**Kick-off: robot for loading and unloading bare wheels**

Wheel plants lift cast wheels by hand from hanging racks to machining lines. The work is heavy and sets the pace of the line. We will build a six-axis robot arm on a pedestal, with a gripper that takes three wheels at once. We plan 400 a year. It is mid-priced capital equipment: cost matters, but a stopped line costs the customer more.

**Work**
- Wheels without tyres, 14 to 24 inch, up to 20 kg each, hang in three tiers 700 mm apart.
- Payload is 210 kg including the gripper, centred 660 mm beyond the wrist's centre.
- The wrist's centre reaches at least 2.4 m from the vertical axis with that load.
- Stations may stand anywhere round the robot, with no dead sector.
- Speed is at least 90 deg/s in the three main axes and 120 deg/s in the wrist.
- It returns to a taught point within 0.2 mm.
- All three wheels are gripped or released within 2 s.
- Wheels stay held at 2.5 g, gravity included, and when power or air fails.

**Site**
- The arm's mounting face is 1,000 mm above the floor, to suit existing lines.
- Everything fixed to the floor fits in 2.2 by 2.2 m.
- The air carries metal dust, and coolant splashes.
- The supply is 400 V three-phase from a separate cabinet, and air at 6 bar.
- The tool face follows ISO 9409-1-125-6-M10, because customers will fit other tools.

**Safety and service**
- If a main axis runs away at full speed with full payload, its end stop must hold it without breaking a main member.
- Cables and hoses follow every motion within their suppliers' bend radii.
- The wrist can be exchanged on site without stripping the arm.

Processes and suppliers are open.

---

**What the load asks of the arm**

The payload weighs 210 × 9.81 = 2,060 N. At 660 mm it puts 1,360 N m on axes 4 and 5. Three wheels take 60 kg, so the gripper may weigh 150 kg.

I make the links 312 mm out to the shoulder, 1,075 mm to the elbow, then 1,280 mm along and 225 mm above to the wrist. With the lower arm leaning 76 degrees, reach is 312 + 1,043 + 1,300 = 2,655 mm.

With the forearm level, axis 3 carries the payload at 1.94 m, or 4.0 kN m. The wrist weighs about 96 kg and adds 1.2 kN m. With the forearm itself I estimate 5.4 kN m. At full reach axis 2 sees 6.2 kN m from the payload and about as much again from the arm, some 12.3 kN m.

**Carrying the shoulder**

A 36 N m motor through 222:1 at 85% efficiency gives 6.79 kN m, little more than half of that. A drive of twice the size would spend 90% of its rated torque just on holding the arm up. A counterweight 0.6 m behind the shoulder would need about a tonne. So I hang a spring balancer behind the shoulder, pulling on a pin 220 mm from the axis.

Three nested springs, together about 65 N/mm, pull 13 kN with the arm upright. At full reach they are 218 mm shorter and pull 27 kN on a lever of 217 mm, which is 5.9 kN m. That leaves the motor about 6.4 kN m, 94% of its rating. The springs then bear about 780 MPa, so they must be peened and preset, and their fatigue life has to be worked out.

**Keeping the forearm light**

Axis 3 is rated 5.45 kN m by its reducer, against 5.4 needed. That decides two things. Three wrist motors of 9.6 kg placed at the wrist would add 28.8 × 9.81 × 1.28 = 360 N m and overload it, so they sit behind the elbow and drive through three concentric shafts. The elbow housing and forearm are A356 aluminium. In iron, the forearm's plain tube alone would add some 17 kg at 0.74 m, or 123 N m, again too much. Aluminium is strong enough: the tube's 9 mm wall sees about 12 MPa, and some 30 at the drive's peak, against about 60 that A356-T6 bears in fatigue. Both castings need the T6 temper for their threads.

The turret, lower arm and wrist castings are ductile iron, because they take stop blows or carry large moments through small sections. At 400 a year sand casting suits them all. Patterns are affordable, cores make the hollow links, and only seats and joint faces are milled. The shapes pay with draft, 3 mm of machining stock and openings for the cores.

**Six drives**

I buy two-stage cycloidal reducers for all axes. Their preloaded bearings also carry the joint, and their small play is what 0.2 mm at this reach calls for. Belts or plain spur trains would put their play straight into the wheel's position.

- Axis 1 lifts no weight. It is rated 4.9 kN m and peaks at 12.25. With the full payload outstretched, about 4,000 kg m², it reaches 120 deg/s in some 0.7 s.
- Axes 4 and 5 are rated 1,375 N m by their reducers, against 1,360 from the payload. The wrist's own parts ahead of axis 5 add about 40 N m by my estimate, so with the full payload held level the reducers stand some 2% over their rating.
- Axis 6 is rated 735 N m. The gripper with only its two lower wheels asks about 216.

With one axis moving at a time, the motors stay below 4,000 rpm. Axis 2 turns its motor at 105 / 6 × 222 = 3,885 rpm, and axis 6 at 220 / 6 × 108 = 3,960.

The spur gears are hobbed in 16MnCr5 and case-hardened, with only their seats and seal lands ground. The long shafts slide in splines at the wrist, which take up tolerance and warmth. The inner one turns at up to 2,690 rpm and whirls at about 3,300. It has no bearing on the way, but that margin of 18% has to be worked out with the splines' play.

**A full turn and a safe end to it**

A fixed stop on a fixed lug always leaves a dead sector. Here the turret's lug lays over a pawl that swings 30 degrees each way, so axis 1 turns 370 degrees. The harness rises through a tube of 80 mm bore in the middle of a hollow reducer, with its slack in a flat turn inside the base. Outside the column it would have to wrap round it.

Each main axis has a steel piece that is meant to yield before a casting does: the pawl on axis 1, thin-walled steel cups on axes 2 and 3. They are renewed after a crash.

**Taking three wheels**

Fixed hooks can't follow rims whose diameters differ by 254 mm. Each tier therefore has an 1,100 mm beam with two guided cylinders of 40 mm bore and 200 mm stroke. Their jaws close on the rim with four grooved acetal rollers, which take flange diameters from about 340 to 670 mm. Racks and a pinion tie the two jaws together, so the wheel stays centred.

The worst wheel is the largest. At 2.5 g the two lower rollers wedge the jaws apart, and on a 24 inch rim each jaw sees about 245 × 2.8 = 690 N. A cylinder gives 754 N at 6 bar. The frame is two slotted aluminium uprights on a 20 mm plate, with beams from flat bar, so tier pitch can be adjusted. The gripper weighs about 108 kg. Loaded it is 168 kg centred at 550 mm, or 906 N m.

Air and signals pass axis 6 through an endless swivel round the gripper's adapter. The hose loop then follows only axes 4 and 5.

**Floor, covers, assembly**

The pedestal is an 840 mm shell of 8 mm plate on a 20 mm floor plate. Anchors at the edges alone would leave nearly half a metre of plate free to bend, so eight more stand inside the shell. They can be reached only with the arm off.

Four moulded PC-ABS hoods are to keep splashes off the motors. Openings at their rims let cables in and warm air out, so dust can enter, and the motors have their own seals.

Assembly runs upward: pedestal, base, turret, lower arm. The balancer is closed in a press and pinned with the arm upright. Elbow and forearm follow, then wrist, shafts, harness and gripper. In service the whole wrist comes off at twelve M8 screws and slides out of its splines.

**Check against the brief**

The model that follows lacks the changes named below, and can't be released until it has them all: wrist reducers, rod locks, a wider air hose, stops and cable loops.

- Reach: met, 2,655 mm against 2,400. With the full load at 2,400 and the forearm sloping, axis 3 bears about 4.65 kN m, 85% of its rating. Stretched out level it stands at about 100%, so there is no room for a heavier forearm.
- Payload: missed by about 2% on axes 4 and 5, whose reducers are over their rated torque with 210 kg level at 660 mm. The motors' 11 × 156 × 0.85 = 1,459 N m is only 4% above the estimated 1,400, so they must be worked out again too. This gripper with three wheels stays well below. Both need a size rated for at least 1,500 N m, since the 40 for the wrist's own parts is an estimate; if it is heavier, axis 3 needs a larger reducer too, and axis 2, now at 94% of its motor's rating, must be worked out again with both.
- Speed: met, 105 to 120 deg/s in the main axes against 90, 140 to 220 in the wrist against 120.
- No dead sector: met, 370 degrees.
- Wheel range and tier pitch: met, flanges of about 390 to 645 mm within the jaws' range, and 700 mm.
- Return within 0.2 mm: to be tested.
- Gripping within 2 s: to be tested. One 8 mm hose feeds all six cylinders, and I estimate that it allows 110 mm/s instead of the cylinders' 300, or 1.8 s for the full stroke. That leaves 0.2 s for valves and locks, so a wider hose has to be worked out.
- Holding at 2.5 g: not shown up to 19 inch, where a jaw sees 545 N against the 630 that a cylinder gives at 5 bar, and tipping comes on top. Missed above that: at 24 inch, 690 N leaves 9%, before the wheel's own tipping is counted, and only if the full 6 bar reaches the cylinder, and at 5 bar a 20 kg wheel could spread the jaws.
- Holding on failure: missed. A spring moves each valve to "close" and a check valve traps the air, so leakage sets the time. For this and for 2.5 g, each cylinder needs a rod lock that a spring closes on the gripped wheel and that opens only with both air and current; the swivel's twelve circuits are all in use, so it needs one more for the locks' valve. Each lock must bear 690 N plus the tipping, still to be worked out, and its switching counts in the 2 s.
- Mounting height, floor area, tool face: met, 1,000 mm, 1.83 by 2.0 m of the 2.2 by 2.2, and the ISO pattern.
- Supply: met, 400 V motors and 6 bar cylinders.
- Dust and coolant: to be tested.
- Runaway with full payload: missed on all three main axes. The stops take about 7.7, 4.8 and 1.9 kJ, where I estimate that 210 kg brings 8.8, 5.4 and 2.1. This gripper with three wheels brings 7.5, 4.5 and 1.7 kJ. That leaves the pawl 3%, on an estimate, and gravity adds some 5 kN m × 40 / 260 = 0.8 kJ while axis 2's cup crushes, and up to some 4 kN m × 22 / 180 = 0.5 kJ on axis 3, so both their stops miss even here. Pawl and cups must be enlarged to take the full payload, gravity and a motor that still pushes; that push, and the load on the castings behind them, have to be worked out.
- Bend radii: missed. The harness in the base flexes to about 60 mm where 94 is advised, and the wrist loop to 44 where 81 is advised. Bent so tightly, both would wear out early. They must be laid anew to keep 94 and 81 mm throughout; the room for that in the base and under the wrist has to be worked out.
- Wrist exchange: met, twelve screws and the tool's lines free it, and the arm stays whole.
- Cost: not costed; quotes for 400 a year are needed before release.

One more limit comes with the tall gripper: the controller holds axis 5 within 90 degrees each way, because beyond that the plate would meet the forearm.

design.py (build123d, millimetres) builds the pieces and their assembly, and ends with product, the parts list, where each made piece names the folder of its shop programs. Its other words: bodies: what moves as one, the first standing still; joins: how the copies of a body hold; joints: a tree, each at 0 in the pose drawn; stops: copies that meet at the end of a range; loops: pins that close a linkage; couples: gears, screws, belts and cables; followers: pushed along until they touch; springs: their two ends; order: each copy with the way it comes from, and how far; show: about six seconds of the product at work; stands: false if it is held, hung or bolted down; mounted: what a wall, door or bench holds; pushed: stays until it is moved on; yearly: how many are made in a year; spec: the ratings, loads, sizes and flows of such a product; drives: what moves each axis; tools: tool points with their payload; harnesses: wires and cables with their ends, holds and runs, cut to length; tolerances: datums, sizes and fits that matter, by piece. Part 1 of 6:

FILE: design.py
"""Six-axis wheel handling robot, 210 kg class, on its pedestal, with a gripper for three wheels."""

import math
from functools import cache
from typing import NamedTuple

from build123d import *


PX, NX, PY, NY, PZ, NZ = (1, 0, 0), (-1, 0, 0), (0, 1, 0), (0, -1, 0), (0, 0, 1), (0, 0, -1)
PITCH = {3: 0.5, 4: 0.7, 5: 0.8, 6: 1, 8: 1.25, 10: 1.5, 12: 1.75, 16: 2, 20: 2.5, 24: 3}  # ISO 261 coarse
CLEARANCE = {3: 3.4, 4: 4.5, 5: 5.5, 6: 6.6, 8: 9, 10: 11, 12: 13.5, 16: 17.5, 20: 24}  # ISO 273
HEAD = {3: 5.5, 4: 7, 5: 8.5, 6: 10, 8: 13, 10: 16, 12: 18, 16: 24, 20: 30}  # ISO 4762
HEXAGON = {3: 2.5, 4: 3, 5: 4, 6: 5, 8: 6, 10: 8, 12: 10, 16: 14, 20: 17}
SHOULDER_SCREW = {8: (6, 11, 13, 5.5), 12: (10, 16, 18, 9), 16: (12, 18, 24, 11)}  # ISO 7379: thread, its length, head, its height
KEY = {5: (5, 3), 6: (6, 3.5), 8: (7, 4), 10: (8, 5)}  # DIN 6885: width, then height and depth in the shaft
CIRCLIP = {15: (14.3, 1.1, 1, 2.2, 3.6), 17: (16.2, 1.1, 1, 2.3, 3.8), 20: (19, 1.3, 1.2, 2.6, 4), 70: (67, 2.65, 2.5, 6.6, 8.1),  # d2, m, s, b, a of DIN 471
           **{d: (floor, 1.6, 1.5, 2.3, 0) for d, floor in ((35, 33.9), (45, 43.8), (42, 43.2), (58, 59.2))}}  # snap rings without lugs: WR on shafts, SB in bores
STOCK, DRAFT = 3, 1.5  # on castings
PLAY, SPIGOT_PLAY, PRESS, SEAL_GRIP, LEAD_IN = 0.04, 0.12, 0.02, 0.8, 0.5
K5 = 0.01  # a ball bearing's journal is so much over its size
SEAL_LEAD = (1.1, 3)  # 20 degrees, wherever a lip or an O-ring goes over an edge: across, along


class Holes(NamedTuple):
    """Like holes in one face. way points out of the face; kind: drilled, tapped, reamed or flat (counterbore, spot face)."""
    way: tuple
    points: list
    d: float
    depth: float
    kind: str = "tapped"
    through: bool = False
    above: float = 0  # a counterbore also clears what stands so far over the face

    def lifted(self, height):
        return [Vector(p) + Vector(self.way) * height for p in self.points]

    def clearance(self, grip):
        """The holes for the same screws in the piece that they clamp."""
        return Holes(self.way, self.lifted(grip), CLEARANCE[self.d], grip, "drilled", True)

    def counterbore(self, grip, depth, above=0):
        return Holes(self.way, self.lifted(grip + depth), HEAD[self.d] + 2, depth, "flat", above=above)

    def from_behind(self):
        return self._replace(way=tuple(-v for v in self.way), points=self.lifted(-self.depth))


class Seat(NamedTuple):
    """A round machined face or bore: at is the middle of its floor. A fit is H7, with a lead-in at its mouth."""
    way: tuple
    at: tuple
    d: float
    height: float
    fit: bool = False


class Flat(NamedTuple):
    """A milled face at level, with the corners of the area that the cutter sweeps."""
    way: tuple
    level: float
    corners: list
    height: float


class Round(NamedTuple):
    """A turned piece along z: from start, each step as (diameter, where it ends). Long lead-ins stand at their z, as (across, along)."""
    start: float
    outside: list
    inside: list = []
    cones: dict = {}
    funnels: dict = {}


class Track(NamedTuple):
    """A ring groove in a face, round z, with a lead-in on its inner wall: level is its floor."""
    way: tuple
    level: float
    bore: float
    d: float
    height: float


class Keyseat(NamedTuple):
    """A seat for a parallel key, on the +x side of a shaft of diameter d."""
    d: float
    z: float
    width: float
    length: float


class Relief(NamedTuple):
    """The groove at a thread's shoulder, two pitches wide; side is the way the thread runs from there."""
    d: float
    shoulder: float
    side: int


class Groove(NamedTuple):
    """A groove for a circlip, an O-ring or a cutter's run-out, in a shaft or bore of diameter d."""
    d: float
    floor: float
    start: float
    end: float


class Teeth(NamedTuple):
    module: float
    count: int
    start: float
    end: float


class Mitre(NamedTuple):
    """A stock mitre gear; back is measured from the apex of its cone."""
    module: float
    count: int
    face: float
    bore: float
    hub: float
    back: float
    recess: float
    boss: float
    key: float


class Motor(NamedTuple):
    square: float
    corners: float
    flange: float
    pilot: float
    circle: float
    screw: float
    stator: float
    brake: float
    length: float
    shaft: float
    key: float


class Reducer(NamedTuple):
    """A two-stage cycloidal reducer. Its output face is z = 0; the case's flange begins at nose behind it."""
    outside: float
    case: float
    carrier: float
    hollow: float
    length: float
    nose: float
    flange: float
    case_screws: tuple  # thread, radius, count
    carrier_screws: tuple  # thread, radius, angles
    through: bool  # the carrier's screws pass through its posts
    pins: int


def facing(way, at=(0, 0, 0)):
    """The plane through at that looks along way; its x is the next axis (X: Y, Y: Z, Z: X)."""
    way = Vector(way).normalized()
    side = Vector((PY, PZ, PX)[max(range(3), key=lambda k: round(abs(tuple(way)[k]), 6))])
    return Plane(at, x_dir=side - way * side.dot(way), z_dir=way)


def polar(radius, angle):
    return radius * math.cos(math.radians(angle)), radius * math.sin(math.radians(angle))


def spaced(count, first=None):
    return tuple((180 / count if first is None else first) + 360 * k / count for k in range(count))


def circle(way, at, radius, angles):
    return [facing(way, at).from_local_coords(polar(radius, a)) for a in angles]


def rectangle(u0, u1, v0, v1):
    return [(u0, v0), (u1, v0), (u1, v1), (u0, v1)]


def mirrored(half):
    return half + [(u, -v) for u, v in reversed(half)]


def winding(points):
    """1 if the points run counter-clockwise, else -1."""
    return 1 if sum(a.cross(b).Z for a, b in zip(points, points[1:] + points[:1])) > 0 else -1


def inset(corners, wall):
    """The corners of an outline that lies wall further in."""
    points = [Vector(c) for c in corners]
    normals = [Vector(0, 0, winding(points)).cross(b - a).normalized() for a, b in zip(points, points[1:] + points[:1])]
    return [tuple(p + (a + b) * (wall / (1 + a.dot(b))))[:2] for p, a, b in zip(points, normals[-1:] + normals, normals)]


def bearing_seat(way, at, d, height):
    """N6, which grips a bearing of the catalogue's size."""
    return Seat(way, at, d - PRESS, height, True)


def zero_mark(way, at):
    """Each axis has one on both of its links. A two-pin gauge enters them at zero, where the encoder is mastered"""
    return Holes(way, [at], 6, 8, "reamed", above=1)


def clip_groove(d, face, side):
    """The circlip lies against the face, on that side of it."""
    floor, width, *_ = CIRCLIP[d]
    return Groove(d, floor, *sorted((face, face + side * width)))


def ring_groove(d, middle):
    """A cord of 2 is squeezed by 20%, and fills 70% of the groove."""
    return Groove(d, d - 3.2, middle - 1.4, middle + 1.4)


def on(frame, way, at=(0, 0, 0), turn=0):
    return frame * facing(way, at).location * Rot(0, 0, turn)


# ---------------------------------------------------------------- axes and pose
PEDESTAL_HEIGHT = 1000
SHOULDER_OUT, SHOULDER_UP, LOWER_ARM, ELBOW_OFFSET, FOREARM, FLANGE_OUT = 312, 670, 1075, 225, 1280, 215
LEAN, DIP, ROLL, TILT, SPIN = 14, 19, 30, 21, -28  # the lower arm from upright, the forearm below level, axes 4 to 6

BASE = Pos(0, 0, PEDESTAL_HEIGHT)
ARM = BASE * Pos(SHOULDER_OUT, 0, SHOULDER_UP) * Rot(0, LEAN, 0)
ELBOW = ARM * Pos(0, 0, LOWER_ARM) * Rot(0, DIP - LEAN, 0)
WRIST = ELBOW * Pos(FOREARM, 0, ELBOW_OFFSET) * Rot(ROLL, 0, 0)
HAND = WRIST * Rot(0, -TILT, 0)
TOOL = HAND * Rot(SPIN, 0, 0)


def axis_2(y):
    return SHOULDER_OUT, y, SHOULDER_UP


def axis_4(x):
    return x, 0, ELBOW_OFFSET


# ---------------------------------------------------------------- motors, reducers and gears
LARGE = Motor(174, 226, 18, 114.3, 200, 12, 140, 175, 245, 32, 10)
SMALL = Motor(130, 164, 12, 110, 145, 8, 92, 122, 168, 24, 8)
MOTOR_COLLAR, MOTOR_SHAFT, MOTOR_PILOT, MOTOR_BEARING, INPUT_LENGTH = 20, 70, 5, 12, 88
ROTOR_THREAD = Holes(PZ, [(0, 0, MOTOR_SHAFT)], 8, 20)
POSTS = spaced(3)
ON_POSTS, HEAD_SUNK = tuple(p + a for p in POSTS for a in (-18, 0, 18)), 4.5  # nine M12 grip the wrist's carriers with 4600 N m
REDUCER_1 = Reducer(520, 460, 390, 138, 113, 50, 28, (12, 245, 16), (16, 170, (20, 62, 85, 108, 131, 154, 205, 228, 304, 322)), False, 44)
REDUCER_2 = Reducer(395, 353, 300, 56, 150, 62, 28, (12, 187, 20), (16, 120, spaced(12)), False, 52)
REDUCER_3 = Reducer(325, 284, 240, 56, 148, 57, 26, (12, 152, 16), (16, 95, spaced(10)), False, 48)
REDUCER_4 = Reducer(222, 186, 160, 50, 90, 27, 18, (8, 102, 12), (12, 62, ON_POSTS), True, 40)
REDUCER_6 = Reducer(172, 152, 138, 36, 65, 26.5, 15, (5, 81, 24), (8, 56, spaced(12)), False, 40)
REDUCERS = {1: REDUCER_1, 2: REDUCER_2, 3: REDUCER_3, 4: REDUCER_4, 5: REDUCER_4, 6: REDUCER_6}
DISCS = ((1, -0.33), (-1, -0.48))  # each disc's side, and its place as a share of the length
RATIO = {1: 45, 2: 222, 3: 209, 4: 105, 5: 105, 6: 72}
TURNS = {**RATIO, 1: RATIO[1] - 1, 3: -RATIO[3], 5: 1 - RATIO[5]}  # of the input for one of the axis: inputs 1 and 5 run in the carrier's link, and cases 3 and 5 move
# The spur gears are finish-hobbed in 16MnCr5 and case-hardened to 60 HRC, with their seals' lands; their seats are then ground true to the teeth.
BACKLASH = 0.12
PINION_1_TEETH, CENTRE_TEETH = Teeth(2.5, 24, 44, 71), Teeth(2.5, 96, 298, 323)
END_TEETH, MIDDLE_TEETH, WHEEL_TEETH, NOSE_TEETH = Teeth(2, 36, 0, 20), Teeth(2, 36, 23, 43), Teeth(2, 54, 0, 20), Teeth(2, 50, 4, 20)
LARGE_MITRE, SMALL_MITRE = Mitre(3, 26, 14, 35, 48, 72, 43, 41, 6), Mitre(2.5, 19, 10, 15, 32, 35, 19, 24, 5)
LARGE_END, SMALL_END = 39, 16.5  # where their shafts end, from the apex
RUN_OUT, CHIP_ROOM = 14, 6
SEALS = {"Tube seal": (90, 110, 12), "Outer seal": (65, 85, 10), "Middle seal": (50, 62, 7), "Inner seal": (20, 47, 7), "Input seal": (68, 90, 10),
         "Middle stub seal": (35, 47, 7), "Inner stub seal": (17, 23, 3), "Barrel seal": (35, 58, 7), "Cross shaft seal": (35, 62, 7)}  # shaft, bore, width
# In grease NBR bears some 4 m/s, FKM 7 and a PTFE lip 25. The four fast lips rub at 8 to 13 m/s, on hardened and ground lands, and go on over a fitting sleeve;
# the wrist's other four rub at 4 to 5.
SEAL_LIPS = {**dict.fromkeys(SEALS, ("type A, fkm", "rubber FKM")), "Tube seal": ("type A, nbr", "rubber NBR"),
             **dict.fromkeys(["Outer seal", "Middle seal", "Input seal", "Middle stub seal"], ("PTFE lip in an fkm-covered case, for both directions, 25 m/s", "rubber FKM"))}


def centres(a, b):
    return a.module * (a.count + b.count) / 2


def tip(teeth):
    return teeth.module * (teeth.count + 2)


def run_out(spline, side):
    """The neck beside a shaft's spline, into which the hob runs."""
    edge = spline.end if side > 0 else spline.start
    return Groove(tip(spline), spline.module * (spline.count - 3), *sorted((edge, edge + side * RUN_OUT)))


def chip_room(spline):
    """The groove behind a blind spline, for the broach."""
    return Groove(spline_bore(spline), tip(spline) + 1, spline.start - CHIP_ROOM, spline.start)


def spline_bore(spline):
    return spline.module * (spline.count - 1.5)


def pilot_size(spline):
    """The plain nose ahead of a male spline, just under its roots."""
    return round(spline.module * (spline.count - 2.6), 1)


def pointing(spline):
    """The 30 degree cone on the ends of a male spline's teeth."""
    return 2 * spline.module, 3.5 * spline.module


def cross_pins(z, outside, bore):
    return [Holes(way, [Vector(way) * outside / 2 + Vector(0, 0, z)], 4, (outside - bore) / 2 + 1, "drilled", True) for way in (PY, NY)]


def motor_holes(motor, way, at, depth, through=False):
    return Holes(way, circle(way, at, motor.circle / 2, spaced(4)), motor.screw, depth, through=through)


def case_holes(unit, way, at, depth, through=False):
    thread, radius, count = unit.case_screws
    return Holes(way, circle(way, at, radius, spaced(count)), thread, depth, through=through)


def carrier_holes(unit, way=PZ, at=(0, 0, 0), turn=0):
    thread, radius, angles = unit.carrier_screws
    return Holes(way, circle(way, at, radius, [a + turn for a in angles]), thread, 1.75 * thread)


# ---------------------------------------------------------------- pedestal
FLOOR_X, FLOOR_WIDTH, FLOOR_THICK, FLOOR_TURN = (-700, 1130), 2000, 20, -10  # the plate lies square to the cell, not to the arm
CLAMP_PAD, CLAMP_PAD_THICK, ANCHOR_Y = 140, 20, 915
ANCHORS = Holes(PZ, [(x, s * y, FLOOR_THICK) for x, y in ((-390, ANCHOR_Y), (-30, ANCHOR_Y), (490, ANCHOR_Y), (1010, ANCHOR_Y)) for s in (-1, 1)], 25, FLOOR_THICK, "drilled", True)
CLAMP_PAD_HOLE = Holes(PZ, [(0, 0, CLAMP_PAD_THICK)], 26, CLAMP_PAD_THICK, "drilled", True)
# a mitred kerb of box section stands round the pedestal's foot, and keeps trolleys off it
KERB_WIDTH, KERB_HEIGHT, KERB_WALL, KERB_X, KERB_Y = 150, 100, 3, (-605, -40), 755  # x and y of its middle line
KERB_REAR, KERB_SIDE = 2 * KERB_Y, KERB_X[1] - KERB_X[0]
KERBS = {"Rear kerb": (KERB_REAR, Pos(KERB_X[0], 0, FLOOR_THICK + KERB_HEIGHT / 2) * Rot(0, 0, 90)),
         **{name: (KERB_SIDE, Pos(sum(KERB_X) / 2, s * KERB_Y, FLOOR_THICK + KERB_HEIGHT / 2) * Rot(0, 0, 90 - 90 * s)) for name, s in (("Left kerb", 1), ("Right kerb", -1))}}
KERB_HOLES = {length: [Holes(PZ, [(s * (length / 2 - 140), 0, z) for s in (-1, 1)], d, KERB_WALL, "drilled", True)  # the screws go in through the top, and clamp the floor
                       for z, d in ((KERB_HEIGHT / 2, 20), (KERB_WALL - KERB_HEIGHT / 2, CLEARANCE[8]))] for length, _ in KERBS.values()}
KERB_SCREWS = Holes(PZ, [(*tuple((at * Pos(p)).position)[:2], FLOOR_THICK) for length, at in KERBS.values() for p in KERB_HOLES[length][1].points], 8, FLOOR_THICK, through=True)
KERB_WASHER = (8.4, 16, 1.6)  # bore, outside, thickness
SHELL_D, SHELL_WALL, SHELL_SEAM = 840, 8, 0.2  # the seam's gap in degrees
TOP_D, TOP_THICK, TOP_HOLE = 900, 39.6, 570
# The pedestal's foot has its own ring of anchors, inside the shell. They are drilled and tightened through the top's hole, before the arm goes on
FOOT_ANCHOR_R, FLOOR_HOLE = TOP_HOLE / 2 - 30, 420
FOOT_ANCHORS = ANCHORS._replace(points=circle(PZ, (0, 0, FLOOR_THICK), FOOT_ANCHOR_R, spaced(8)))
RIB_FOOT, RIB_TOP, RIB_HEIGHT, RIB_THICK = 80, 25, 680, 15

# ---------------------------------------------------------------- base and axis 1
FOOT, FOOT_THICK, BASE_TOP, BASE_FLOOR = 610, 32, 200, 146
BASE_BOLTS = Holes(PZ, [(a * x, b * y, 0) for x, y in ((265, 215), (215, 265)) for a in (1, -1) for b in (1, -1)], 20, TOP_THICK, through=True)
BASE_WASHER = (21, 37, 4)  # bore, outside, thickness
BASE_SPOT_FACES = BASE_BOLTS.counterbore(FOOT_THICK, STOCK, 1)._replace(d=BASE_WASHER[1] + 1)
PEDESTAL_DOWELS = Holes(PZ, [(250 * s, 250, 0) for s in (-1, 1)], 16, 25, "reamed")
BASE_DOWELS = PEDESTAL_DOWELS._replace(points=PEDESTAL_DOWELS.lifted(FOOT_THICK + STOCK), depth=FOOT_THICK + STOCK, through=True)
# The stop of axis 1: a lug on the turret's skirt lays a pawl over in its notch, and meets it at 186 degrees each way
# Neck and tail of the pawl bear on the notch, not on its screw. Above the notch it bends, at 14 kN m, by up to 31 degrees: that takes 7.7 kJ, against
# the 7.5 of the loaded arm at full speed, with 140 kN on the lug. Pawl and buffers are renewed after a crash.
PAWL_AT, PAWL_LENGTH, PAWL_TAIL, PAWL_WIDTH, PAWL_THICK, PAWL_SWING = (301, 0, 55), 236, 40, 60, 35, 30
PAWL_THREAD, PAWL_BORE = Holes(PX, [PAWL_AT], 12, 20), Holes(PZ, [(0, 0, PAWL_THICK)], 16, PAWL_THICK, "reamed", True)
NOTCH_EDGE, NOTCH_DEPTH, NOTCH_WALL, NOTCH_BACK, PAWL_PORT = 45, 45, 20, 28, 44  # the edge is measured from the pivot; the screw goes in through the port
SKIRT_LUG, SKIRT_LUG_Z = mirrored([(-270, -62), (-298, -25), (-356, -25)]), (220, 285)
# a cover closes the base from below, and carries the harness's loop
COVER_D, COVER_THICK, COVER_SUNK = 590, 3, 10
COVER_SCREWS = Holes(NZ, circle(NZ, (0, 0, COVER_SUNK), 286, spaced(4)), 6, 12)
SEAT_WASHER = (12.2, 30, 3)  # hardened, under a shoulder screw
FOOT_FRONT, BASE_WALL = 428, 13
BASE_ROWS = [(20, 299, 420), (90, 290, 413), (150, 278, 386), (186, 272, 332), (BASE_TOP + STOCK, 270, 276)]  # z, radius behind and beside, reach in front
NOSE_ROOM = [(28, 284, 406), (90, 276, 399), (142, 265, 376), (172, 256, 332)]
BOLT_POCKET = [(277, 168), (400, 200), (400, 400), (183, 400), (183, 262)]  # x, y: it opens the skin over a pair of front bolts
# The connector box falls in three steps from the supply's sockets to the batteries. Each step: its two sides, its front, its height.
BOX_BACK, BOX_HEIGHT, BOX_RIM = -465, 205, 26
BOX_STEPS = TOWER, BOX_MIDDLE, BOX_WING = [(85, 280, -362, 272), (-150, 262, -292, BOX_HEIGHT), (-290, -100, -372, 150)]
BOX_FACE = [(BOX_WING[0], 0), (TOWER[1], 0), TOWER[1::2], TOWER[::3], (TOWER[0], BOX_HEIGHT), BOX_MIDDLE[::3], (BOX_MIDDLE[0], BOX_WING[3]), BOX_WING[::3]]  # y, z
PANEL_THICK, PANEL_MARGIN = 4, 7
PANEL_FACE = BOX_BACK - PANEL_THICK
PANEL_SCREWS = Holes(NX, [(BOX_BACK, y, z) for y, z in [*inset(BOX_FACE, 17), (0, 17)]], 6, 14)
BOX_LID, BOX_LID_THICK = rectangle(BOX_BACK + 4, TOWER[2] - 12, TOWER[0] + 12, TOWER[1] - 12), 3  # over the sockets' terminals
BOX_LID_SCREWS = Holes(PZ, [(x, y, TOWER[3]) for x, y in inset(BOX_LID, 9)], 6, 12)
CARRIER_1 = BASE_TOP + REDUCER_1.flange + REDUCER_1.nose
CASE_1_SCREWS = case_holes(REDUCER_1, PZ, (0, 0, BASE_TOP), 26)
CARRIER_1_SCREWS, CARRIER_1_GRIP = carrier_holes(REDUCER_1, PZ, (0, 0, CARRIER_1)), 46
TUBE_SCREWS = Holes(PZ, circle(PZ, (0, 0, BASE_FLOOR), 56, spaced(4)), 6, 16, through=True)
GUARD_TUBE = Round(132, [(90 - PLAY, BASE_FLOOR), (130, 154), (90, 364)], [(80, 364)])
TUBE_GROOVE = ring_groove(90, 139)
GEAR_SCREWS = Holes(PZ, circle(PZ, (0, 0, CENTRE_TEETH.start), 78, spaced(6)), 8, 17)
CENTRE_BEARING_AT, TUBE_SEAL_AT = 329, 345
CENTRE_GEAR = Round(294, [(110 - PLAY, 298), (tip(CENTRE_TEETH), 323), (128, CENTRE_BEARING_AT), (120 + K5, 344)], [(96, 344)])
CENTRE_GEAR_HOLES = [GEAR_SCREWS.clearance(25), GEAR_SCREWS.counterbore(16, 9)]
PINION_1 = Round(MOTOR_COLLAR, [(48, 44), (tip(PINION_1_TEETH), 71)], [(LARGE.shaft, 71)])
BASE_CUTS = [
    Flat(NZ, 0, rectangle(BOX_BACK - 10, FOOT_FRONT + 10, -315, 315), STOCK + 1), Seat(NZ, (0, 0, COVER_SUNK), COVER_D + 3, COVER_SUNK), COVER_SCREWS,
    Seat(PZ, (0, 0, BASE_TOP), 546, 8), Seat(PZ, (0, 0, 178), REDUCER_1.case, 22, True),
    Seat(PZ, (0, 0, BASE_FLOOR), 150, 5), Seat(PZ, (0, 0, 128), 90, 18, True),
    BASE_SPOT_FACES, CASE_1_SCREWS, TUBE_SCREWS]
BASE_FEET = BASE_BOLTS.clearance(FOOT_THICK + STOCK)._replace(depth=FOOT_THICK + 2 * STOCK)
EARTH_SCREW, LOCK_WASHER = Holes(PZ, [(-385, 10, BOX_HEIGHT)], 6, 16), 0.7
BASE_DRAIN = Holes(tuple(Vector(-3, 4, 1).normalized()), [Vector(-0.6, 0.8) * 281 + Vector(0, 0, 161)], 8, 14)  # on a boss
BASE_JIG = [PANEL_SCREWS, BOX_LID_SCREWS, EARTH_SCREW, BASE_DOWELS, PAWL_THREAD, zero_mark((0, *polar(1, 8)), (0, 272, 186)),
            BASE_DRAIN, BASE_DRAIN._replace(d=6, depth=63, kind="drilled", through=True)]

# ---------------------------------------------------------------- connector panel
AIR_INLETS, BATTERY_BOX, BATTERY_HOLES = [(-108, 95), (-140, 95)], (-214, 75), (-58, 58)  # y, z
SOCKETS = {"Power": ((212, 130), 112, 130), "Signal": ((140, 130), 65, 83)}  # housings 24 B and 10 B, EN 175301-801: place, cut-out's length, pitch of the screws
SOCKET_WINDOW, SOCKET_ACROSS, SOCKET_HOOD = 35, 32, 92
SOCKET_SCREWS = Holes(NX, [(PANEL_FACE, y + u / 2, z + v / 2) for (y, z), _, pitch in SOCKETS.values()
                           for u, v in rectangle(-SOCKET_ACROSS, SOCKET_ACROSS, -pitch, pitch)], 4, PANEL_THICK, through=True)
BATTERY_SCREWS = Holes(NX, [(PANEL_FACE, BATTERY_BOX[0], BATTERY_BOX[1] + dz) for dz in BATTERY_HOLES], 4, PANEL_THICK, through=True)
BASE_JIG.append(Holes(NX, BATTERY_SCREWS.lifted(-PANEL_THICK), 5, 3, "drilled"))  # room for their tips in the box's rim
BOARD_SIZE, BOARD_AT, STANDOFF = (130, 64, 1.6), (-10, 78), 12
BOARD_HOLES = [(x, y) for x in (-60, 60) for y in (-27, 27)]
STANDOFFS = [(BOX_BACK, BOARD_AT[0] + u, BOARD_AT[1] + v) for u, v in BOARD_HOLES]
# the harness is clipped to a bracket on the panel, and both slide into the base together
BRACKET_THICK, BRACKET_Y, BRACKET_TOE, BRACKET_Z = 5, 70, 26, (122, 172)
BRACKET_LEG = [(-435, BRACKET_Z[0]), (-350, 70), (-150, 70), (-150, 118), (-330, 118), (-420, BRACKET_Z[1])]  # x, z
BRACKET_SCREWS = Holes(NX, [(BOX_BACK, 42, z) for z in (133, 161)], 6, BRACKET_THICK, through=True)
BASE_CLIP = Holes(PY, [(-170, BRACKET_Y, 105)], 6, BRACKET_THICK, through=True)

# ---------------------------------------------------------------- turret and axis 2
DECK, SKIRT_R, SKIRT_Z = 345, 290, 235
DOME = [(SKIRT_R, 252), (266, 312), (200, DECK)]  # radius, z: an arc
MOTOR_1 = (0, -centres(PINION_1_TEETH, CENTRE_TEETH), 368)
MOTOR_1_SCREWS = motor_holes(LARGE, PZ, MOTOR_1, 22)
TRUNNION_X, TRUNNION_Z, BALANCER_Y, CHEEK_GAP, CHEEK_THICK, CHEEK_WEB, TRUNNION_BULB = -320, 630, 165, 165, 40, 32, 68
# The near cheek is an arch: a flared leg rises from the dome to the trunnion, a waisted beam runs on to the shoulder, and a web fills it.
LEG_ROWS = [(262, -262, -180, -128, 75), (345, -262, -194, -126, 38), (430, -254, -197, -110, 12), (520, -245, -197, -90, 3), (610, -237, -198, -66, 1),
            (690, -226, -204, -36, -9)]  # z, x, x, y, y
LEG_ROOM = [(290, -246, -211, -80, 28), (345, -243, -213, -66, 14), (430, -237, -214, -57, -6), (500, -232, -214, -54, -12)]  # cored from below
BEAM_ROWS = [(-335, -38, -3, 584, 686), (-235, -42, -3, 622, 712), (-90, -41, -3, 668, 742), (50, -45, -3, 690, 784), (130, -50, -3, 676, 818), (215, -53, -3, 650, 838)]  # x, y, y, z, z
WEB_Y, WEB_THICK = -10, 22
NEAR_WEB = [(-276, 270, 12), (-272, 470, 160), (-372, 600, 30), (-330, 665, 30), (215, 770, 20), (215, 300, 20), (136, 300, 20), (146, 515, 80), (-166, 480, 70), (-150, 270, 12)]  # x, z, radius
# The far cheek grows out of the dome and bends up beside the balancer: y and z of each section, its slope, its two ends in x, its thickness.
WING_ROWS = [(90, 319, 0, -208, 208, 40), (195, 321, 2, -226, 240, 42), (285, 330, 22, -240, 204, 40), (334, 378, 68, -250, 104, 35),
             (346, 462, 90, -274, -14, CHEEK_WEB), (348, 556, 90, -318, -138, 30), (350, 650, 90, -366, -264, 26)]
# The shoulder's column is hollow and spreads over the dome: z, back, front, its near and far side at the back and at the front, the edges' radius.
COLUMN_ROWS = [(275, 178, 278, -212, 195, -66, 50, 34), (345, 178, 306, -172, 112, -74, 34, 38), (410, 178, 360, -138, 38, -80, 10, 38),
               (470, 178, 422, -108, 2, -80, -1, 35), (540, 176, 472, -82, -1, -74, -1, 32), (600, 172, 490, -70, -2, -62, -2, 27)]
COLUMN_WALL = 17
CASE_2, MOTOR_2_FACE, SHOULDER_R = 5, -92, 205
CARRIER_2 = CASE_2 + REDUCER_2.flange + REDUCER_2.nose
SHOULDER_DRUM = [(0, CASE_2 + STOCK), (SHOULDER_R, CASE_2 + STOCK), (SHOULDER_R - 2, -48), (185, -58), (184, -72), (166, -80), (165, MOTOR_2_FACE - STOCK), (0, MOTOR_2_FACE - STOCK)]
PLINTH = [(-200, -50, 20), (-200, -198, 40), (-92, -266, 70), (112, -266, 40), (146, -200, 60), (146, -50, 20)]  # x, y, radius: under the hood of motor 1
RATING_PAD, RATING_PAD_ANGLE = Plane((287, 0, 299), PY, (1.8, 0, 1)).location, -124  # for the rating plate
CASE_2_SCREWS = case_holes(REDUCER_2, PY, axis_2(CASE_2), 26)
MOTOR_2_SCREWS = motor_holes(LARGE, NY, axis_2(MOTOR_2_FACE), 20)
PIN_D, PIN_CAP, PIN_CAP_THICK, PIN_CIRCLE = 40, 80, 8, 30
TRUNNION_FACES = [((0, s, 0), (TRUNNION_X, BALANCER_Y + s * (CHEEK_GAP + CHEEK_THICK), TRUNNION_Z)) for s in (-1, 1)]
TRUNNION_SCREWS = [Holes(way, circle(way, at, PIN_CIRCLE, spaced(3)), 6, 14) for way, at in TRUNNION_FACES]
HOOD_1_SCREWS = Holes(PZ, [(117, -190, DECK + 5), (-140, -193, DECK + 5)], 6, 14)
HOOD_2_SCREWS = Holes(NY, [(SHOULDER_OUT + x, MOTOR_2_FACE, SHOULDER_UP + z) for x, z in ((0, 114), (134, -30), (0, -152))], 6, 14)
STOP_RADIUS, STOP_LUG, STOP_Y, LUG_HALF = 260, 30, -6, 35  # the lug's angle is ahead of the lower arm
# The buffers are mild steel cups whose wall folds. This one stands the drive's peak of 67 kN, and crushes by 40 at 120 kN:
# 4.8 kJ, against the 4.5 of the loaded arm at full speed
BUFFER_HEIGHT, BUFFER_FLOOR, BLOCK_HALF = 60, 4, 42
BUFFER = Round(0, [(50, BUFFER_HEIGHT)], [(0, BUFFER_FLOOR), (44, BUFFER_HEIGHT)])
BUFFER_HOLE = Holes(PZ, [(0, 0, 0)], 8, 0).clearance(BUFFER_FLOOR).from_behind()
BUFFER_SEATS = [Pos(axis_2(0)) * Rot(0, STOP_LUG + end, 0) * facing((way, 0, 0), (-way * (LUG_HALF - 1 + BUFFER_HEIGHT), STOP_Y, STOP_RADIUS)).location
                for end, way in ((-62, 1), (78, -1))]  # two degrees past each end of the range
BUFFER_BLOCK = [(0, -105, 10), (0, 36, 10), (-42, 36, 40), (-115, -150, 10), (-80, -190, 10)]  # along the buffer, outward from it, radius
BUFFER_HOLES = [Holes(tuple(Plane(seat).z_dir), [seat.position], 8, 18) for seat in BUFFER_SEATS]
COLLAR, COLLAR_ARCS = (172, 186), ((-72, -14), (-4, 48), (58, 110))
TURRET_NIPPLES = [Holes(PZ, [(-60, 95, DECK)], 8, 18, through=True), Holes(NY, [(SHOULDER_OUT + 95, MOTOR_2_FACE, SHOULDER_UP + 112)], 8, 32, through=True)]
TURRET_DRAIN = Holes(NY, [(SHOULDER_OUT + 45, MOTOR_2_FACE, SHOULDER_UP - 148)], 8, 32, through=True)
TURRET_CUTS = [
    Seat(NZ, (0, 0, CARRIER_1), REDUCER_1.carrier + SPIGOT_PLAY, 7, True),
    bearing_seat(NZ, (0, 0, TUBE_SEAL_AT), 150, 18), Seat(NZ, (0, 0, TUBE_SEAL_AT + 1), 138, 1),
    Seat(NZ, (0, 0, TUBE_SEAL_AT + 13), 110, 12, True), Seat(NZ, (0, 0, TUBE_SEAL_AT + 20), 100, 7),
    CARRIER_1_SCREWS.clearance(CARRIER_1_GRIP + STOCK).from_behind(),
    Seat(PZ, MOTOR_1, 240, STOCK + 1),
    Seat(PY, axis_2(CASE_2), 2 * SHOULDER_R + 4, 6), Seat(PY, axis_2(-40), REDUCER_2.case, CASE_2 + 40, True), CASE_2_SCREWS,
    Seat(NY, axis_2(MOTOR_2_FACE), 340, 6), Seat(NY, axis_2(MOTOR_2_FACE + 7), LARGE.pilot, 7, True), MOTOR_2_SCREWS, HOOD_2_SCREWS, TURRET_NIPPLES[1], TURRET_DRAIN,
    *[Seat(way, at, 104, 6) for way, at in TRUNNION_FACES],
    *[Seat(way, Vector(at) - Vector(way) * (CHEEK_THICK + 1), PIN_D, CHEEK_THICK + 1, True) for way, at in TRUNNION_FACES], *TRUNNION_SCREWS]
CLIP_WAY = Vector(0.6, 0.8, 0)  # the harness crosses the deck this way
TURRET_CLIPS = [Holes(PZ, [CLIP_WAY * along + Vector(0.8, -0.6, 0) * aside + Vector(0, 0, z)], 6, 14) for along, aside, z in ((125, 31, 410), (300, 27, 365))]
TURRET_BACK_BORES = [CARRIER_1_SCREWS.counterbore(CARRIER_1_GRIP, STOCK + 1), Holes(PZ, [Vector(MOTOR_1) + Vector(0, 0, STOCK + 1)], LARGE.pilot, 11, "flat")]
TRANSPORT_HOLES = Holes(PY, [(x, BALANCER_Y + CHEEK_GAP + CHEEK_WEB + 1, z) for x, z in ((-180, 490), (-110, 445))], 12, CHEEK_WEB + 6, through=True, above=1)
TURRET_EYE = Holes(PZ, [(SHOULDER_OUT, -30, SHOULDER_UP + SHOULDER_R - 1)], 12, 18, above=1)  # for an eyebolt
RIB_HOLES = Holes(NX, [(-265, -84, 370), (-257, -68, 450)], 8, 14)  # for the user's hose clamps
TURRET_JIG = [TURRET_EYE, RIB_HOLES, MOTOR_1_SCREWS, HOOD_1_SCREWS, TURRET_NIPPLES[0], *TURRET_CLIPS, *BUFFER_HOLES, TRANSPORT_HOLES,
              zero_mark(PY, (0, SKIRT_R, 244)), zero_mark(PX, (SHOULDER_OUT + SHOULDER_R - 1, -24, SHOULDER_UP))]

# ---------------------------------------------------------------- lower arm
ARM_PARTING, ARM_WALL, ARM_EDGE = 198, 10, 22
ARM_ROWS = [(40, -192, 194, 54, 232), (200, -142, 200, 58, 282), (360, -96, 202, 100, 316), (520, -70, 200, 142, 328),
            (680, -72, 190, 156, 330), (840, -100, 174, 158, 322), (1000, -146, 152, 160, 298)]  # z, back, front, inner side, outer side
ARM_INNER, HUB_OUTER, HEAD_INNER, HEAD_OUTER, ELBOW_R = 48, 240, 156, 304, 172
HUB_PLATE, CRANK, SLOT, EAR_OUTER = 26, 220, 52, 228
EYE_WIDTH, THRUST_THICK, EYE_FLOAT = 45, 1.5, 0.2
CASE_3, MOTOR_3_FACE, MARK_3 = 112, -25, tuple(Vector(NX).rotate(Axis.Y, -22.5))
CARRIER_3 = CASE_3 + REDUCER_3.flange + REDUCER_3.nose
BACK_3 = CARRIER_3 - REDUCER_3.length
SEAT_3 = BACK_3 + 17  # the floor of the reducer's seat in the elbow housing
CARRIER_2_SCREWS = carrier_holes(REDUCER_2, PY, (0, CARRIER_2, 0))
CARRIER_3_SCREWS = carrier_holes(REDUCER_3, PY, (0, CARRIER_3, LOWER_ARM))
CORE_HOLES, CORE_HOLE_D = [(85, 335), (62, 790)], 44  # x, z
ROD_PIN_AT = (-CRANK, EAR_OUTER, 0)
ROD_PIN_SCREWS = Holes(PY, circle(PY, ROD_PIN_AT, PIN_CIRCLE, spaced(3)), 6, 14)
ARM_CLIPS = [Holes(PY, [at], 6, 12) for at in ((90, 336, 400), (75, 340, 800))]
EYE_FACES = [Holes(NY, [(-CRANK, BALANCER_Y + y, 0)], 67, STOCK + 1, "flat")
             for half in [EYE_WIDTH / 2 + THRUST_THICK + EYE_FLOAT] for y in (-half, half - STOCK - 1)]  # for the rod eye's thrust washers
# The stop of axis 3: a block under the arm's head meets a buffer on either side of a lug of the elbow housing, a degree past each end of the range.
# It crushes by 22 at 85 kN: 1.9 kJ, against the 1.7 of the loaded forearm at full speed
ARM_STOP = (166, 192), (173.5, 186.5)  # radii, angles
ELBOW_LUG, ELBOW_LUG_Y, ELBOW_LUG_SPAN = 77, (60, HEAD_INNER - 3), (-24, 50)  # its angle, its foot and top, how far it reaches inward and outward of the buffers
ELBOW_BUFFER_R, ELBOW_BUFFER_Y, ELBOW_BUFFER_ANGLE, ELBOW_BUFFER_HEIGHT, ELBOW_BUFFER_FLOOR = 180, 138, 16.5, 36, 3
ELBOW_BUFFER = Round(0, [(28, ELBOW_BUFFER_HEIGHT)], [(0, ELBOW_BUFFER_FLOOR), (22, ELBOW_BUFFER_HEIGHT)])
ELBOW_BUFFER_HOLE = Holes(PZ, [(0, 0, 0)], 6, 0).clearance(ELBOW_BUFFER_FLOOR).from_behind()
ELBOW_BUFFER_SEATS = [Rot(0, ELBOW_LUG + s * ELBOW_BUFFER_ANGLE, 0)
                      * Plane((-s * ELBOW_BUFFER_HEIGHT, ELBOW_BUFFER_Y, ELBOW_BUFFER_R), PZ, (s, math.tan(math.radians(DRAFT)), 0)).location for s in (-1, 1)]
ELBOW_BUFFER_HOLES = [Holes(tuple(Plane(seat).z_dir), [seat.position], 6, 11) for seat in ELBOW_BUFFER_SEATS]
ARM_RIBS = [(-18, -6), (138, 150)]  # x: the harness lies between them
ARM_MARKS = [zero_mark(PX, (SHOULDER_R, 83, 0)), zero_mark(MARK_3, Vector(0, 179, LOWER_ARM) + Vector(MARK_3) * (ELBOW_R + 1.5))]
ARM_CUTS = [
    Seat(NY, (0, CARRIER_2, 0), REDUCER_2.carrier + SPIGOT_PLAY, 7, True), Seat(NY, (0, CARRIER_3, LOWER_ARM), REDUCER_3.carrier + SPIGOT_PLAY, 7, True),
    *[h.clearance(HUB_PLATE + STOCK).from_behind() for h in (CARRIER_2_SCREWS, CARRIER_3_SCREWS)],
    Seat(PY, ROD_PIN_AT, 104, 16), Seat(PY, (-CRANK, 112, 0), PIN_D, EAR_OUTER - 112, True), ROD_PIN_SCREWS, *ARM_CLIPS,
    *[h.counterbore(HUB_PLATE, STOCK, 1) for h in (CARRIER_2_SCREWS, CARRIER_3_SCREWS)]]

# ---------------------------------------------------------------- balancer
TRUNNION = (BASE * Pos(TRUNNION_X, BALANCER_Y, TRUNNION_Z)).position
CRANK_PIN = (ARM * Pos(-CRANK, BALANCER_Y, 0)).position
BALANCER_LENGTH = (CRANK_PIN - TRUNNION).length
BALANCER = Pos(TRUNNION) * Rot(0, -math.degrees(math.asin((CRANK_PIN - TRUNNION).Z / BALANCER_LENGTH)), 0)
EYE = BALANCER * Pos(BALANCER_LENGTH, 0, 0)
CAN_BACK, CAN_FRONT, CAN_R, CAN_BORE, CAN_SIDE, CUP_FLOOR, CUP_WIDTH = -232, 280, 143, 132, 162, 143, 18
CUP_OVER = 0.03  # a drawn cup comes over its size, and takes that only in its seat
CAN = [(0, CAN_BACK + 8), (88, CAN_BACK + 8), (96, CAN_BACK), (124, CAN_BACK), (138, CAN_BACK + 10), (CAN_R, CAN_BACK + 30),
       (CAN_R, 195), (158, 218), (158, CAN_FRONT + STOCK), (0, CAN_FRONT + STOCK)]
CAN_MOUTH, MOUTH_DEPTH = 260, 28  # bored: only the outer spring's end coil, which stands still on its pilot, lies in it
CAP_SCREWS = Holes(PX, circle(PX, (CAN_FRONT, 0, 0), 139, spaced(8)), 8, 18)
CAN_CUTS = [Seat(PX, (CAN_FRONT, 0, 0), 324, 6), Seat(PX, (CAN_FRONT - MOUTH_DEPTH, 0, 0), CAN_MOUTH, MOUTH_DEPTH, True), CAP_SCREWS,
            *[cut for s in (-1, 1) for cut in (Seat((0, s, 0), (0, s * CAN_SIDE, 0), 100, 6), bearing_seat((0, s, 0), (0, s * CUP_FLOOR, 0), 47, CAN_SIDE - CUP_FLOOR),
                                               Seat((0, s, 0), (0, s * (CUP_FLOOR - 1), 0), 38.2, 1))]]
CAN_PAD, CAN_EYE = [(190, 136), (220, 169), (272, 169), (272, 136)], Holes(PZ, [(246, 0, 169)], 12, 18)  # x, z of the pad for an eyebolt
CAN_LID, CAN_LID_THICK, CAN_HOLE = 168, 3, 110
CAN_LID_SCREWS = Holes(NX, circle(NX, (CAN_BACK + 8, 0, 0), 71, spaced(4)), 6, 12, through=True)
CAP_SEAT = CAN_FRONT - 3  # of the springs
SPRINGS = {"Outer spring": (22, 252, 6.5), "Middle spring": (18, 196, 9), "Inner spring": (14, 148, 12.25)}  # wire, outside diameter, active coils
# Each stands on a pilot at both ends, 6 clear of the next and of the can. The middle one is wound left-handed, so that no coils can interlock.
SPRING_PILOTS, PILOT_HEIGHT, PILOT_RIB, TRACK_LEAD = [outside - 2 * wire - 2 for wire, outside, _ in SPRINGS.values()], 8, 3, 1
CAN_CAP = Round(240, [(70, CAP_SEAT - PILOT_HEIGHT), (SPRING_PILOTS[0], CAP_SEAT), (CAN_MOUTH - SPIGOT_PLAY, CAN_FRONT), (292, CAN_FRONT + 16)],
                [(44, CAN_FRONT + 16)])
CAP_HOLES = Holes(PZ, [(p.Y, p.Z, p.X) for p in CAP_SCREWS.points], CAP_SCREWS.d, 0).clearance(16)
PISTON_AT, PISTON_THICK, EYE_SHANK, EYE_R = -612, 22, 75, 42  # from the eye's middle
PISTON_SEAT = PISTON_AT + PISTON_THICK - PILOT_HEIGHT
ROD = Round(PISTON_AT - 23, [(24, PISTON_AT + PISTON_THICK), (40, -EYE_SHANK), (24, -EYE_SHANK + 32)])
ROD_RELIEF = Relief(24, -EYE_SHANK, 1)
PISTON = Round(PISTON_AT, [(254, PISTON_SEAT), (SPRING_PILOTS[0], PISTON_SEAT + PILOT_HEIGHT)], [(24.5, PISTON_SEAT + PILOT_HEIGHT)])
PISTON_TRACKS, CAP_TRACKS = ([Track(way, seat, pilot, outer - 2 * PILOT_RIB, PILOT_HEIGHT) for outer, pilot in zip(SPRING_PILOTS, SPRING_PILOTS[1:])]
                             for way, seat in ((PZ, PISTON_SEAT), (NZ, CAP_SEAT)))
SPRING_FREE = 660  # together 65 N/mm: 13 kN with the arm upright, 27 kN at full reach
SPRING_FITTED = CAP_SEAT - (BALANCER_LENGTH + PISTON_SEAT)
EYE_BORE = bearing_seat(PZ, (0, 0, -EYE_WIDTH / 2 - 1), 47, EYE_WIDTH + 1)
EYE_THREAD = Holes(NX, [(-EYE_SHANK, 0, 0)], 24, 37)
TRUNNION_PIN = Round(CUP_FLOOR - 1 + THRUST_THICK + EYE_FLOAT - CHEEK_GAP - CHEEK_THICK, [(PIN_D - PLAY / 2, 0), (PIN_CAP, PIN_CAP_THICK)])
ROD_PIN = Round(-114, [(PIN_D - PLAY / 2, 0), (PIN_CAP, PIN_CAP_THICK)])

PIN_HOLES = Holes(PZ, circle(PZ, (0, 0, 0), PIN_CIRCLE, spaced(3)), 6, 0).clearance(PIN_CAP_THICK)
PIN_NIPPLE = Holes(PZ, [(0, 0, PIN_CAP_THICK)], 8, 10)  # grease goes through each pin to the needles' open side, and out under their seal
TRUNNION_WAYS = [PIN_NIPPLE, PIN_NIPPLE._replace(d=6, depth=PIN_CAP_THICK - TRUNNION_PIN.start, kind="drilled", through=True)]
ROD_PIN_WAYS = [PIN_NIPPLE, PIN_NIPPLE._replace(d=6, depth=74, kind="drilled"), Holes(PY, [(0, PIN_D / 2, BALANCER_Y - EAR_OUTER)], 4, PIN_D / 2, "drilled", True)]

# ---------------------------------------------------------------- elbow housing, wrist motors and forearm
GEAR_FACE, PLATE_THICK, NOSE, NOSE_R, HOUSING_WALL = -70, 18, 430, 138, 14
MOTOR_FACE = GEAR_FACE - PLATE_THICK
HOUSING_ROWS = [(10, 60, 362, -128, 110, 60), (115, -40, 362, -124, 110, 80), (220, -10, 356, -122, 116, 96),
                (325, 52, 350, -120, 120, 108), (NOSE - 12, 102, 348, -121, 121, 114)]  # x, belly, top, right, left, edge radius
HOUSING_ROOM = [(26, 62, 348, -113, 96, 48), (122, -24, 348, -110, 96, 66), (220, 6, 342, -108, 102, 82),
                (320, 68, 336, -105, 105, 93), (NOSE - 14, 128, 322, -96, 96, 90)]
MOTOR_3_BAY = [(-200, -200), (-200, 101), (98, 101), (168, 20), (168, -200)]  # x, z
GEAR_CASE = [(0, 101), (50, 164), (142, 200), (142, 324), (100, 366), (0, 369), (-130, 365), (-136, 105)]  # y, z
GEAR_CASE_FACE = [(2, 99), (51, 162), (146, 196), (146, 372), (-140, 372), (-140, 99)]
WRIST_MOTOR_ANGLE = {4: 30, 5: 128, 6: 223}  # round the forearm's axis
WRIST_MOTOR = {n: circle(PX, axis_4(MOTOR_FACE), centres(END_TEETH, WHEEL_TEETH), [a])[0] for n, a in WRIST_MOTOR_ANGLE.items()}
WHEEL_AT = {4: -22, 5: -45, 6: -68}
MOTOR_PLATE = [(147, 196), (147, 335), (25, 425), (-100, 410), (-250, 260), (-240, 98), (0, 98), (50, 160)]  # y, z
PLATE_SCREWS = Holes(NX, [(GEAR_FACE, y, z) for y, z in ((108, 205), (105, 338), (16, 352), (-118, 328), (-121, 232), (-122, 131), (5, 135))], 8, 18)
PLATE_DOWELS = Holes(NX, [(GEAR_FACE, y, z) for y, z in ((50, 346), (-123, 196))], 8, 12, "reamed")
WRIST_MOTOR_SCREWS = [motor_holes(SMALL, NX, at, PLATE_THICK, True) for at in WRIST_MOTOR.values()]
HOOD_POSTS = Holes(NX, [(MOTOR_FACE, y, z) for y, z in ((40, 368), (-218, 122), (25, 180))], 8, PLATE_THICK, through=True)
# the tool's lines are tied to the plate and to a post under the hood; their conduit loops over its ridge, and is clipped to the plate's top edge
PLATE_TIE = (-195, 205)  # y, z
PLATE_TIE_HOLES = Holes(NX, [(MOTOR_FACE, PLATE_TIE[0] + aside, PLATE_TIE[1]) for aside in (-9, 9)], 6, PLATE_THICK, "drilled", True)
TOP_EDGE = Vector(0, *MOTOR_PLATE[3]) - Vector(0, *MOTOR_PLATE[2])
PLATE_CLIP = Holes(tuple(TOP_EDGE.cross(Vector(PX)).normalized()), [Vector(GEAR_FACE - PLATE_THICK / 2, *MOTOR_PLATE[2]) + TOP_EDGE * 0.35], 6, 12)
MOTOR_PLATE_CUTS = [*[Seat(NX, at + Vector(PLATE_THICK + 0.5, 0, 0), SMALL.pilot, PLATE_THICK + 0.5, True) for at in WRIST_MOTOR.values()], *WRIST_MOTOR_SCREWS,
                    PLATE_SCREWS.clearance(PLATE_THICK), PLATE_SCREWS.counterbore(9, 9), HOOD_POSTS, PLATE_TIE_HOLES,
                    Holes(NX, PLATE_DOWELS.lifted(PLATE_THICK), 8, PLATE_THICK, "reamed", True)]
FOREARM_SCREWS = Holes(PX, circle(PX, axis_4(NOSE), 125, spaced(12)), 10, 24)
CASE_3_SCREWS = case_holes(REDUCER_3, PY, (0, CASE_3, 0), 27)
MOTOR_3_SCREWS = motor_holes(LARGE, NY, (0, MOTOR_3_FACE, 0), 22)
HOOD_3_SCREWS = Holes(NY, [(147, MOTOR_3_FACE, 0), (0, MOTOR_3_FACE, -114)], 6, 14)
SLANT = (0, *polar(1, -25))  # so placed, the harness clears the lower arm at both ends of axis 3
NOSE_CLIP, BELLY_POST = Holes(SLANT, [Vector(axis_4(372)) + Vector(SLANT) * 142], 6, 14), Holes(NZ, [(0, 0, -128)], 8, 17)
PAD_TOP = 400
PAD = [(250, 320), (268, PAD_TOP), (352, PAD_TOP), (370, 320)]  # x, z: the pad for the user's equipment
PAD_HOLES = Holes(PZ, [(x, 22, PAD_TOP) for x in (296, 324)], 10, 16)
SIDE_BOSSES = Holes(NY, [(x, -134, z) for x, z in ((88, 274), (134, 116), (150, 197), (235, ELBOW_OFFSET), (305, ELBOW_OFFSET))], 10, 16)
# a bracket on the two front bosses carries the outlets for the tool's air and signals
OUTLET_THICK, OUTLET_X, OUTLET_Y, OUTLET_Z = 4, (205, 322), (-134, -186), (208, 272)
OUTLET_SCREWS = SIDE_BOSSES._replace(points=SIDE_BOSSES.points[3:])
OUTLETS = Holes(PX, [(OUTLET_X[0] + OUTLET_THICK, -168, z) for z in (255, 225)], 14.5, OUTLET_THICK, "drilled", True)
REAR_BEARING, REAR_SEAL = 4, 25
REAR_KEEPERS = Holes(NX, circle(PX, axis_4(REAR_BEARING), 62, (100, 200, 340)), 6, 12)  # their washers hold the rear bearing against its shoulder
HOUSING_NIPPLES = [Holes(PZ, [(-35, -55, 374)], 8, 21, through=True), Holes(NX, [(-124, 0, 0)], 8, 14)]
HUB_DRAIN = Vector(NZ).rotate(Axis.Y, 20)
HOUSING_DRAINS = [Holes(tuple(HUB_DRAIN), [HUB_DRAIN * 124], 8, 14), Holes(PY, [(-35, 142, 232)], 8, HOUSING_WALL, through=True)]
WASHER_ROOMS = [Seat(NX, (5, p.Y, p.Z), 46, 5) for p in WRIST_MOTOR.values()]  # milled 4 clear of each pinion's end washer, and 3 round it
HOUSING_CUTS = [
    Seat(PY, (0, CASE_3, 0), REDUCER_3.outside + 5, 42), Seat(PY, (0, SEAT_3, 0), REDUCER_3.case, CASE_3 - SEAT_3, True), CASE_3_SCREWS,
    Seat(NY, (0, MOTOR_3_FACE, 0), 146, 5), *[Seat(NY, p, d, 5) for h, d in ((MOTOR_3_SCREWS, 36), (HOOD_3_SCREWS, 26)) for p in h.points],
    Seat(NY, (0, MOTOR_3_FACE + 7, 0), LARGE.pilot, 7, True), MOTOR_3_SCREWS, HOOD_3_SCREWS,
    Flat(NX, GEAR_FACE, GEAR_CASE_FACE, STOCK + 1), PLATE_SCREWS, PLATE_DOWELS,
    bearing_seat(NX, axis_4(REAR_BEARING + 13), 110, 15), Seat(NX, axis_4(REAR_SEAL - 1), 100, 7), Seat(NX, axis_4(REAR_SEAL + 10), 85, 11, True),
    *[Seat(NX, p, 21, 3) for p in REAR_KEEPERS.points], REAR_KEEPERS, *WASHER_ROOMS,
    Seat(PX, axis_4(NOSE), 2 * NOSE_R + 8, 6), Seat(PX, axis_4(NOSE - 10), 200, 10, True), FOREARM_SCREWS]
HOUSING_JIG = [PAD_HOLES, SIDE_BOSSES, zero_mark(MARK_3, Vector(0, 86, 0) + Vector(MARK_3) * (ELBOW_R - 1)), NOSE_CLIP, BELLY_POST, *HOUSING_NIPPLES, *HOUSING_DRAINS,
               *ELBOW_BUFFER_HOLES, *[port._replace(d=6, depth=62, kind="drilled", through=True) for port in (HOUSING_NIPPLES[1], HOUSING_DRAINS[0])]]
CARRIER_4 = -195  # from the wrist's centre
CASE_4 = FOREARM + CARRIER_4 - REDUCER_4.nose - REDUCER_4.flange
CASE_4_SCREWS = case_holes(REDUCER_4, PZ, (0, 0, CASE_4), 20)
BACK_4 = FOREARM + CARRIER_4 - REDUCER_4.length
FOREARM_FLANGE, SEAL_WALL, PLATE_SEAT, PLATE_MOUTH = 22, BACK_4 - 9, 180, BACK_4 + 1
# The seal plate's seat is narrower than the reducer's, into which the grease inlet opens: its O-ring passes the hole with 2.5 to spare.
FOREARM_BORE = Round(SEAL_WALL - 11, [], [(174, SEAL_WALL), (PLATE_SEAT, PLATE_MOUTH), (REDUCER_4.case, CASE_4)], funnels=dict.fromkeys((PLATE_MOUTH, CASE_4), SEAL_LEAD))
PLATE_RIM = BACK_4 + 12.4  # the reducer's case keeps the plate in its seat
SEAL_PLATE = Round(SEAL_WALL - 4, [(110, SEAL_WALL), (PLATE_SEAT - SPIGOT_PLAY, PLATE_MOUTH), (177, PLATE_RIM)], [(90, BACK_4 - 1), (168, PLATE_RIM)])  # closes reducer 4's grease room
SEAL_PLATE_GROOVE, GREASE_WAY = ring_groove(PLATE_SEAT, SEAL_WALL + 3.5), PLATE_MOUTH + 6.5
SEAL_PLATE_HOLES = [Holes(way, [Vector(way) * 88.5 + Vector(0, 0, GREASE_WAY)], 5, 7, "drilled", True) for way in (PY, NY)]
FOREARM_INLET = Holes(NY, [(0, -114, GREASE_WAY)], 8, 22, through=True)  # the outlet is in the wrist body, beyond the reducer
FOREARM_SPIGOT = Round(NOSE - 8, [(200 - SPIGOT_PLAY, NOSE), (2 * NOSE_R, NOSE + FOREARM_FLANGE)])
FOREARM_HOLES = Holes(PZ, [(p.Y, p.Z - ELBOW_OFFSET, p.X) for p in FOREARM_SCREWS.points], FOREARM_SCREWS.d, 0).clearance(FOREARM_FLANGE).from_behind()
FOREARM_TUBE = [(108, NOSE + FOREARM_FLANGE + STOCK), (107, 600), (109, 800), (112, 960), (114, PLATE_MOUTH), (114, CASE_4 + STOCK)]
FOREARM_POSTS = Holes(PY, [(0, 122, z) for z in (585, 985)], 8, 17)
SIDE_POST = Holes(PX, [(122, 0, 985)], 8, 17)  # the conduit's loop starts here, so that it winds about as far each way
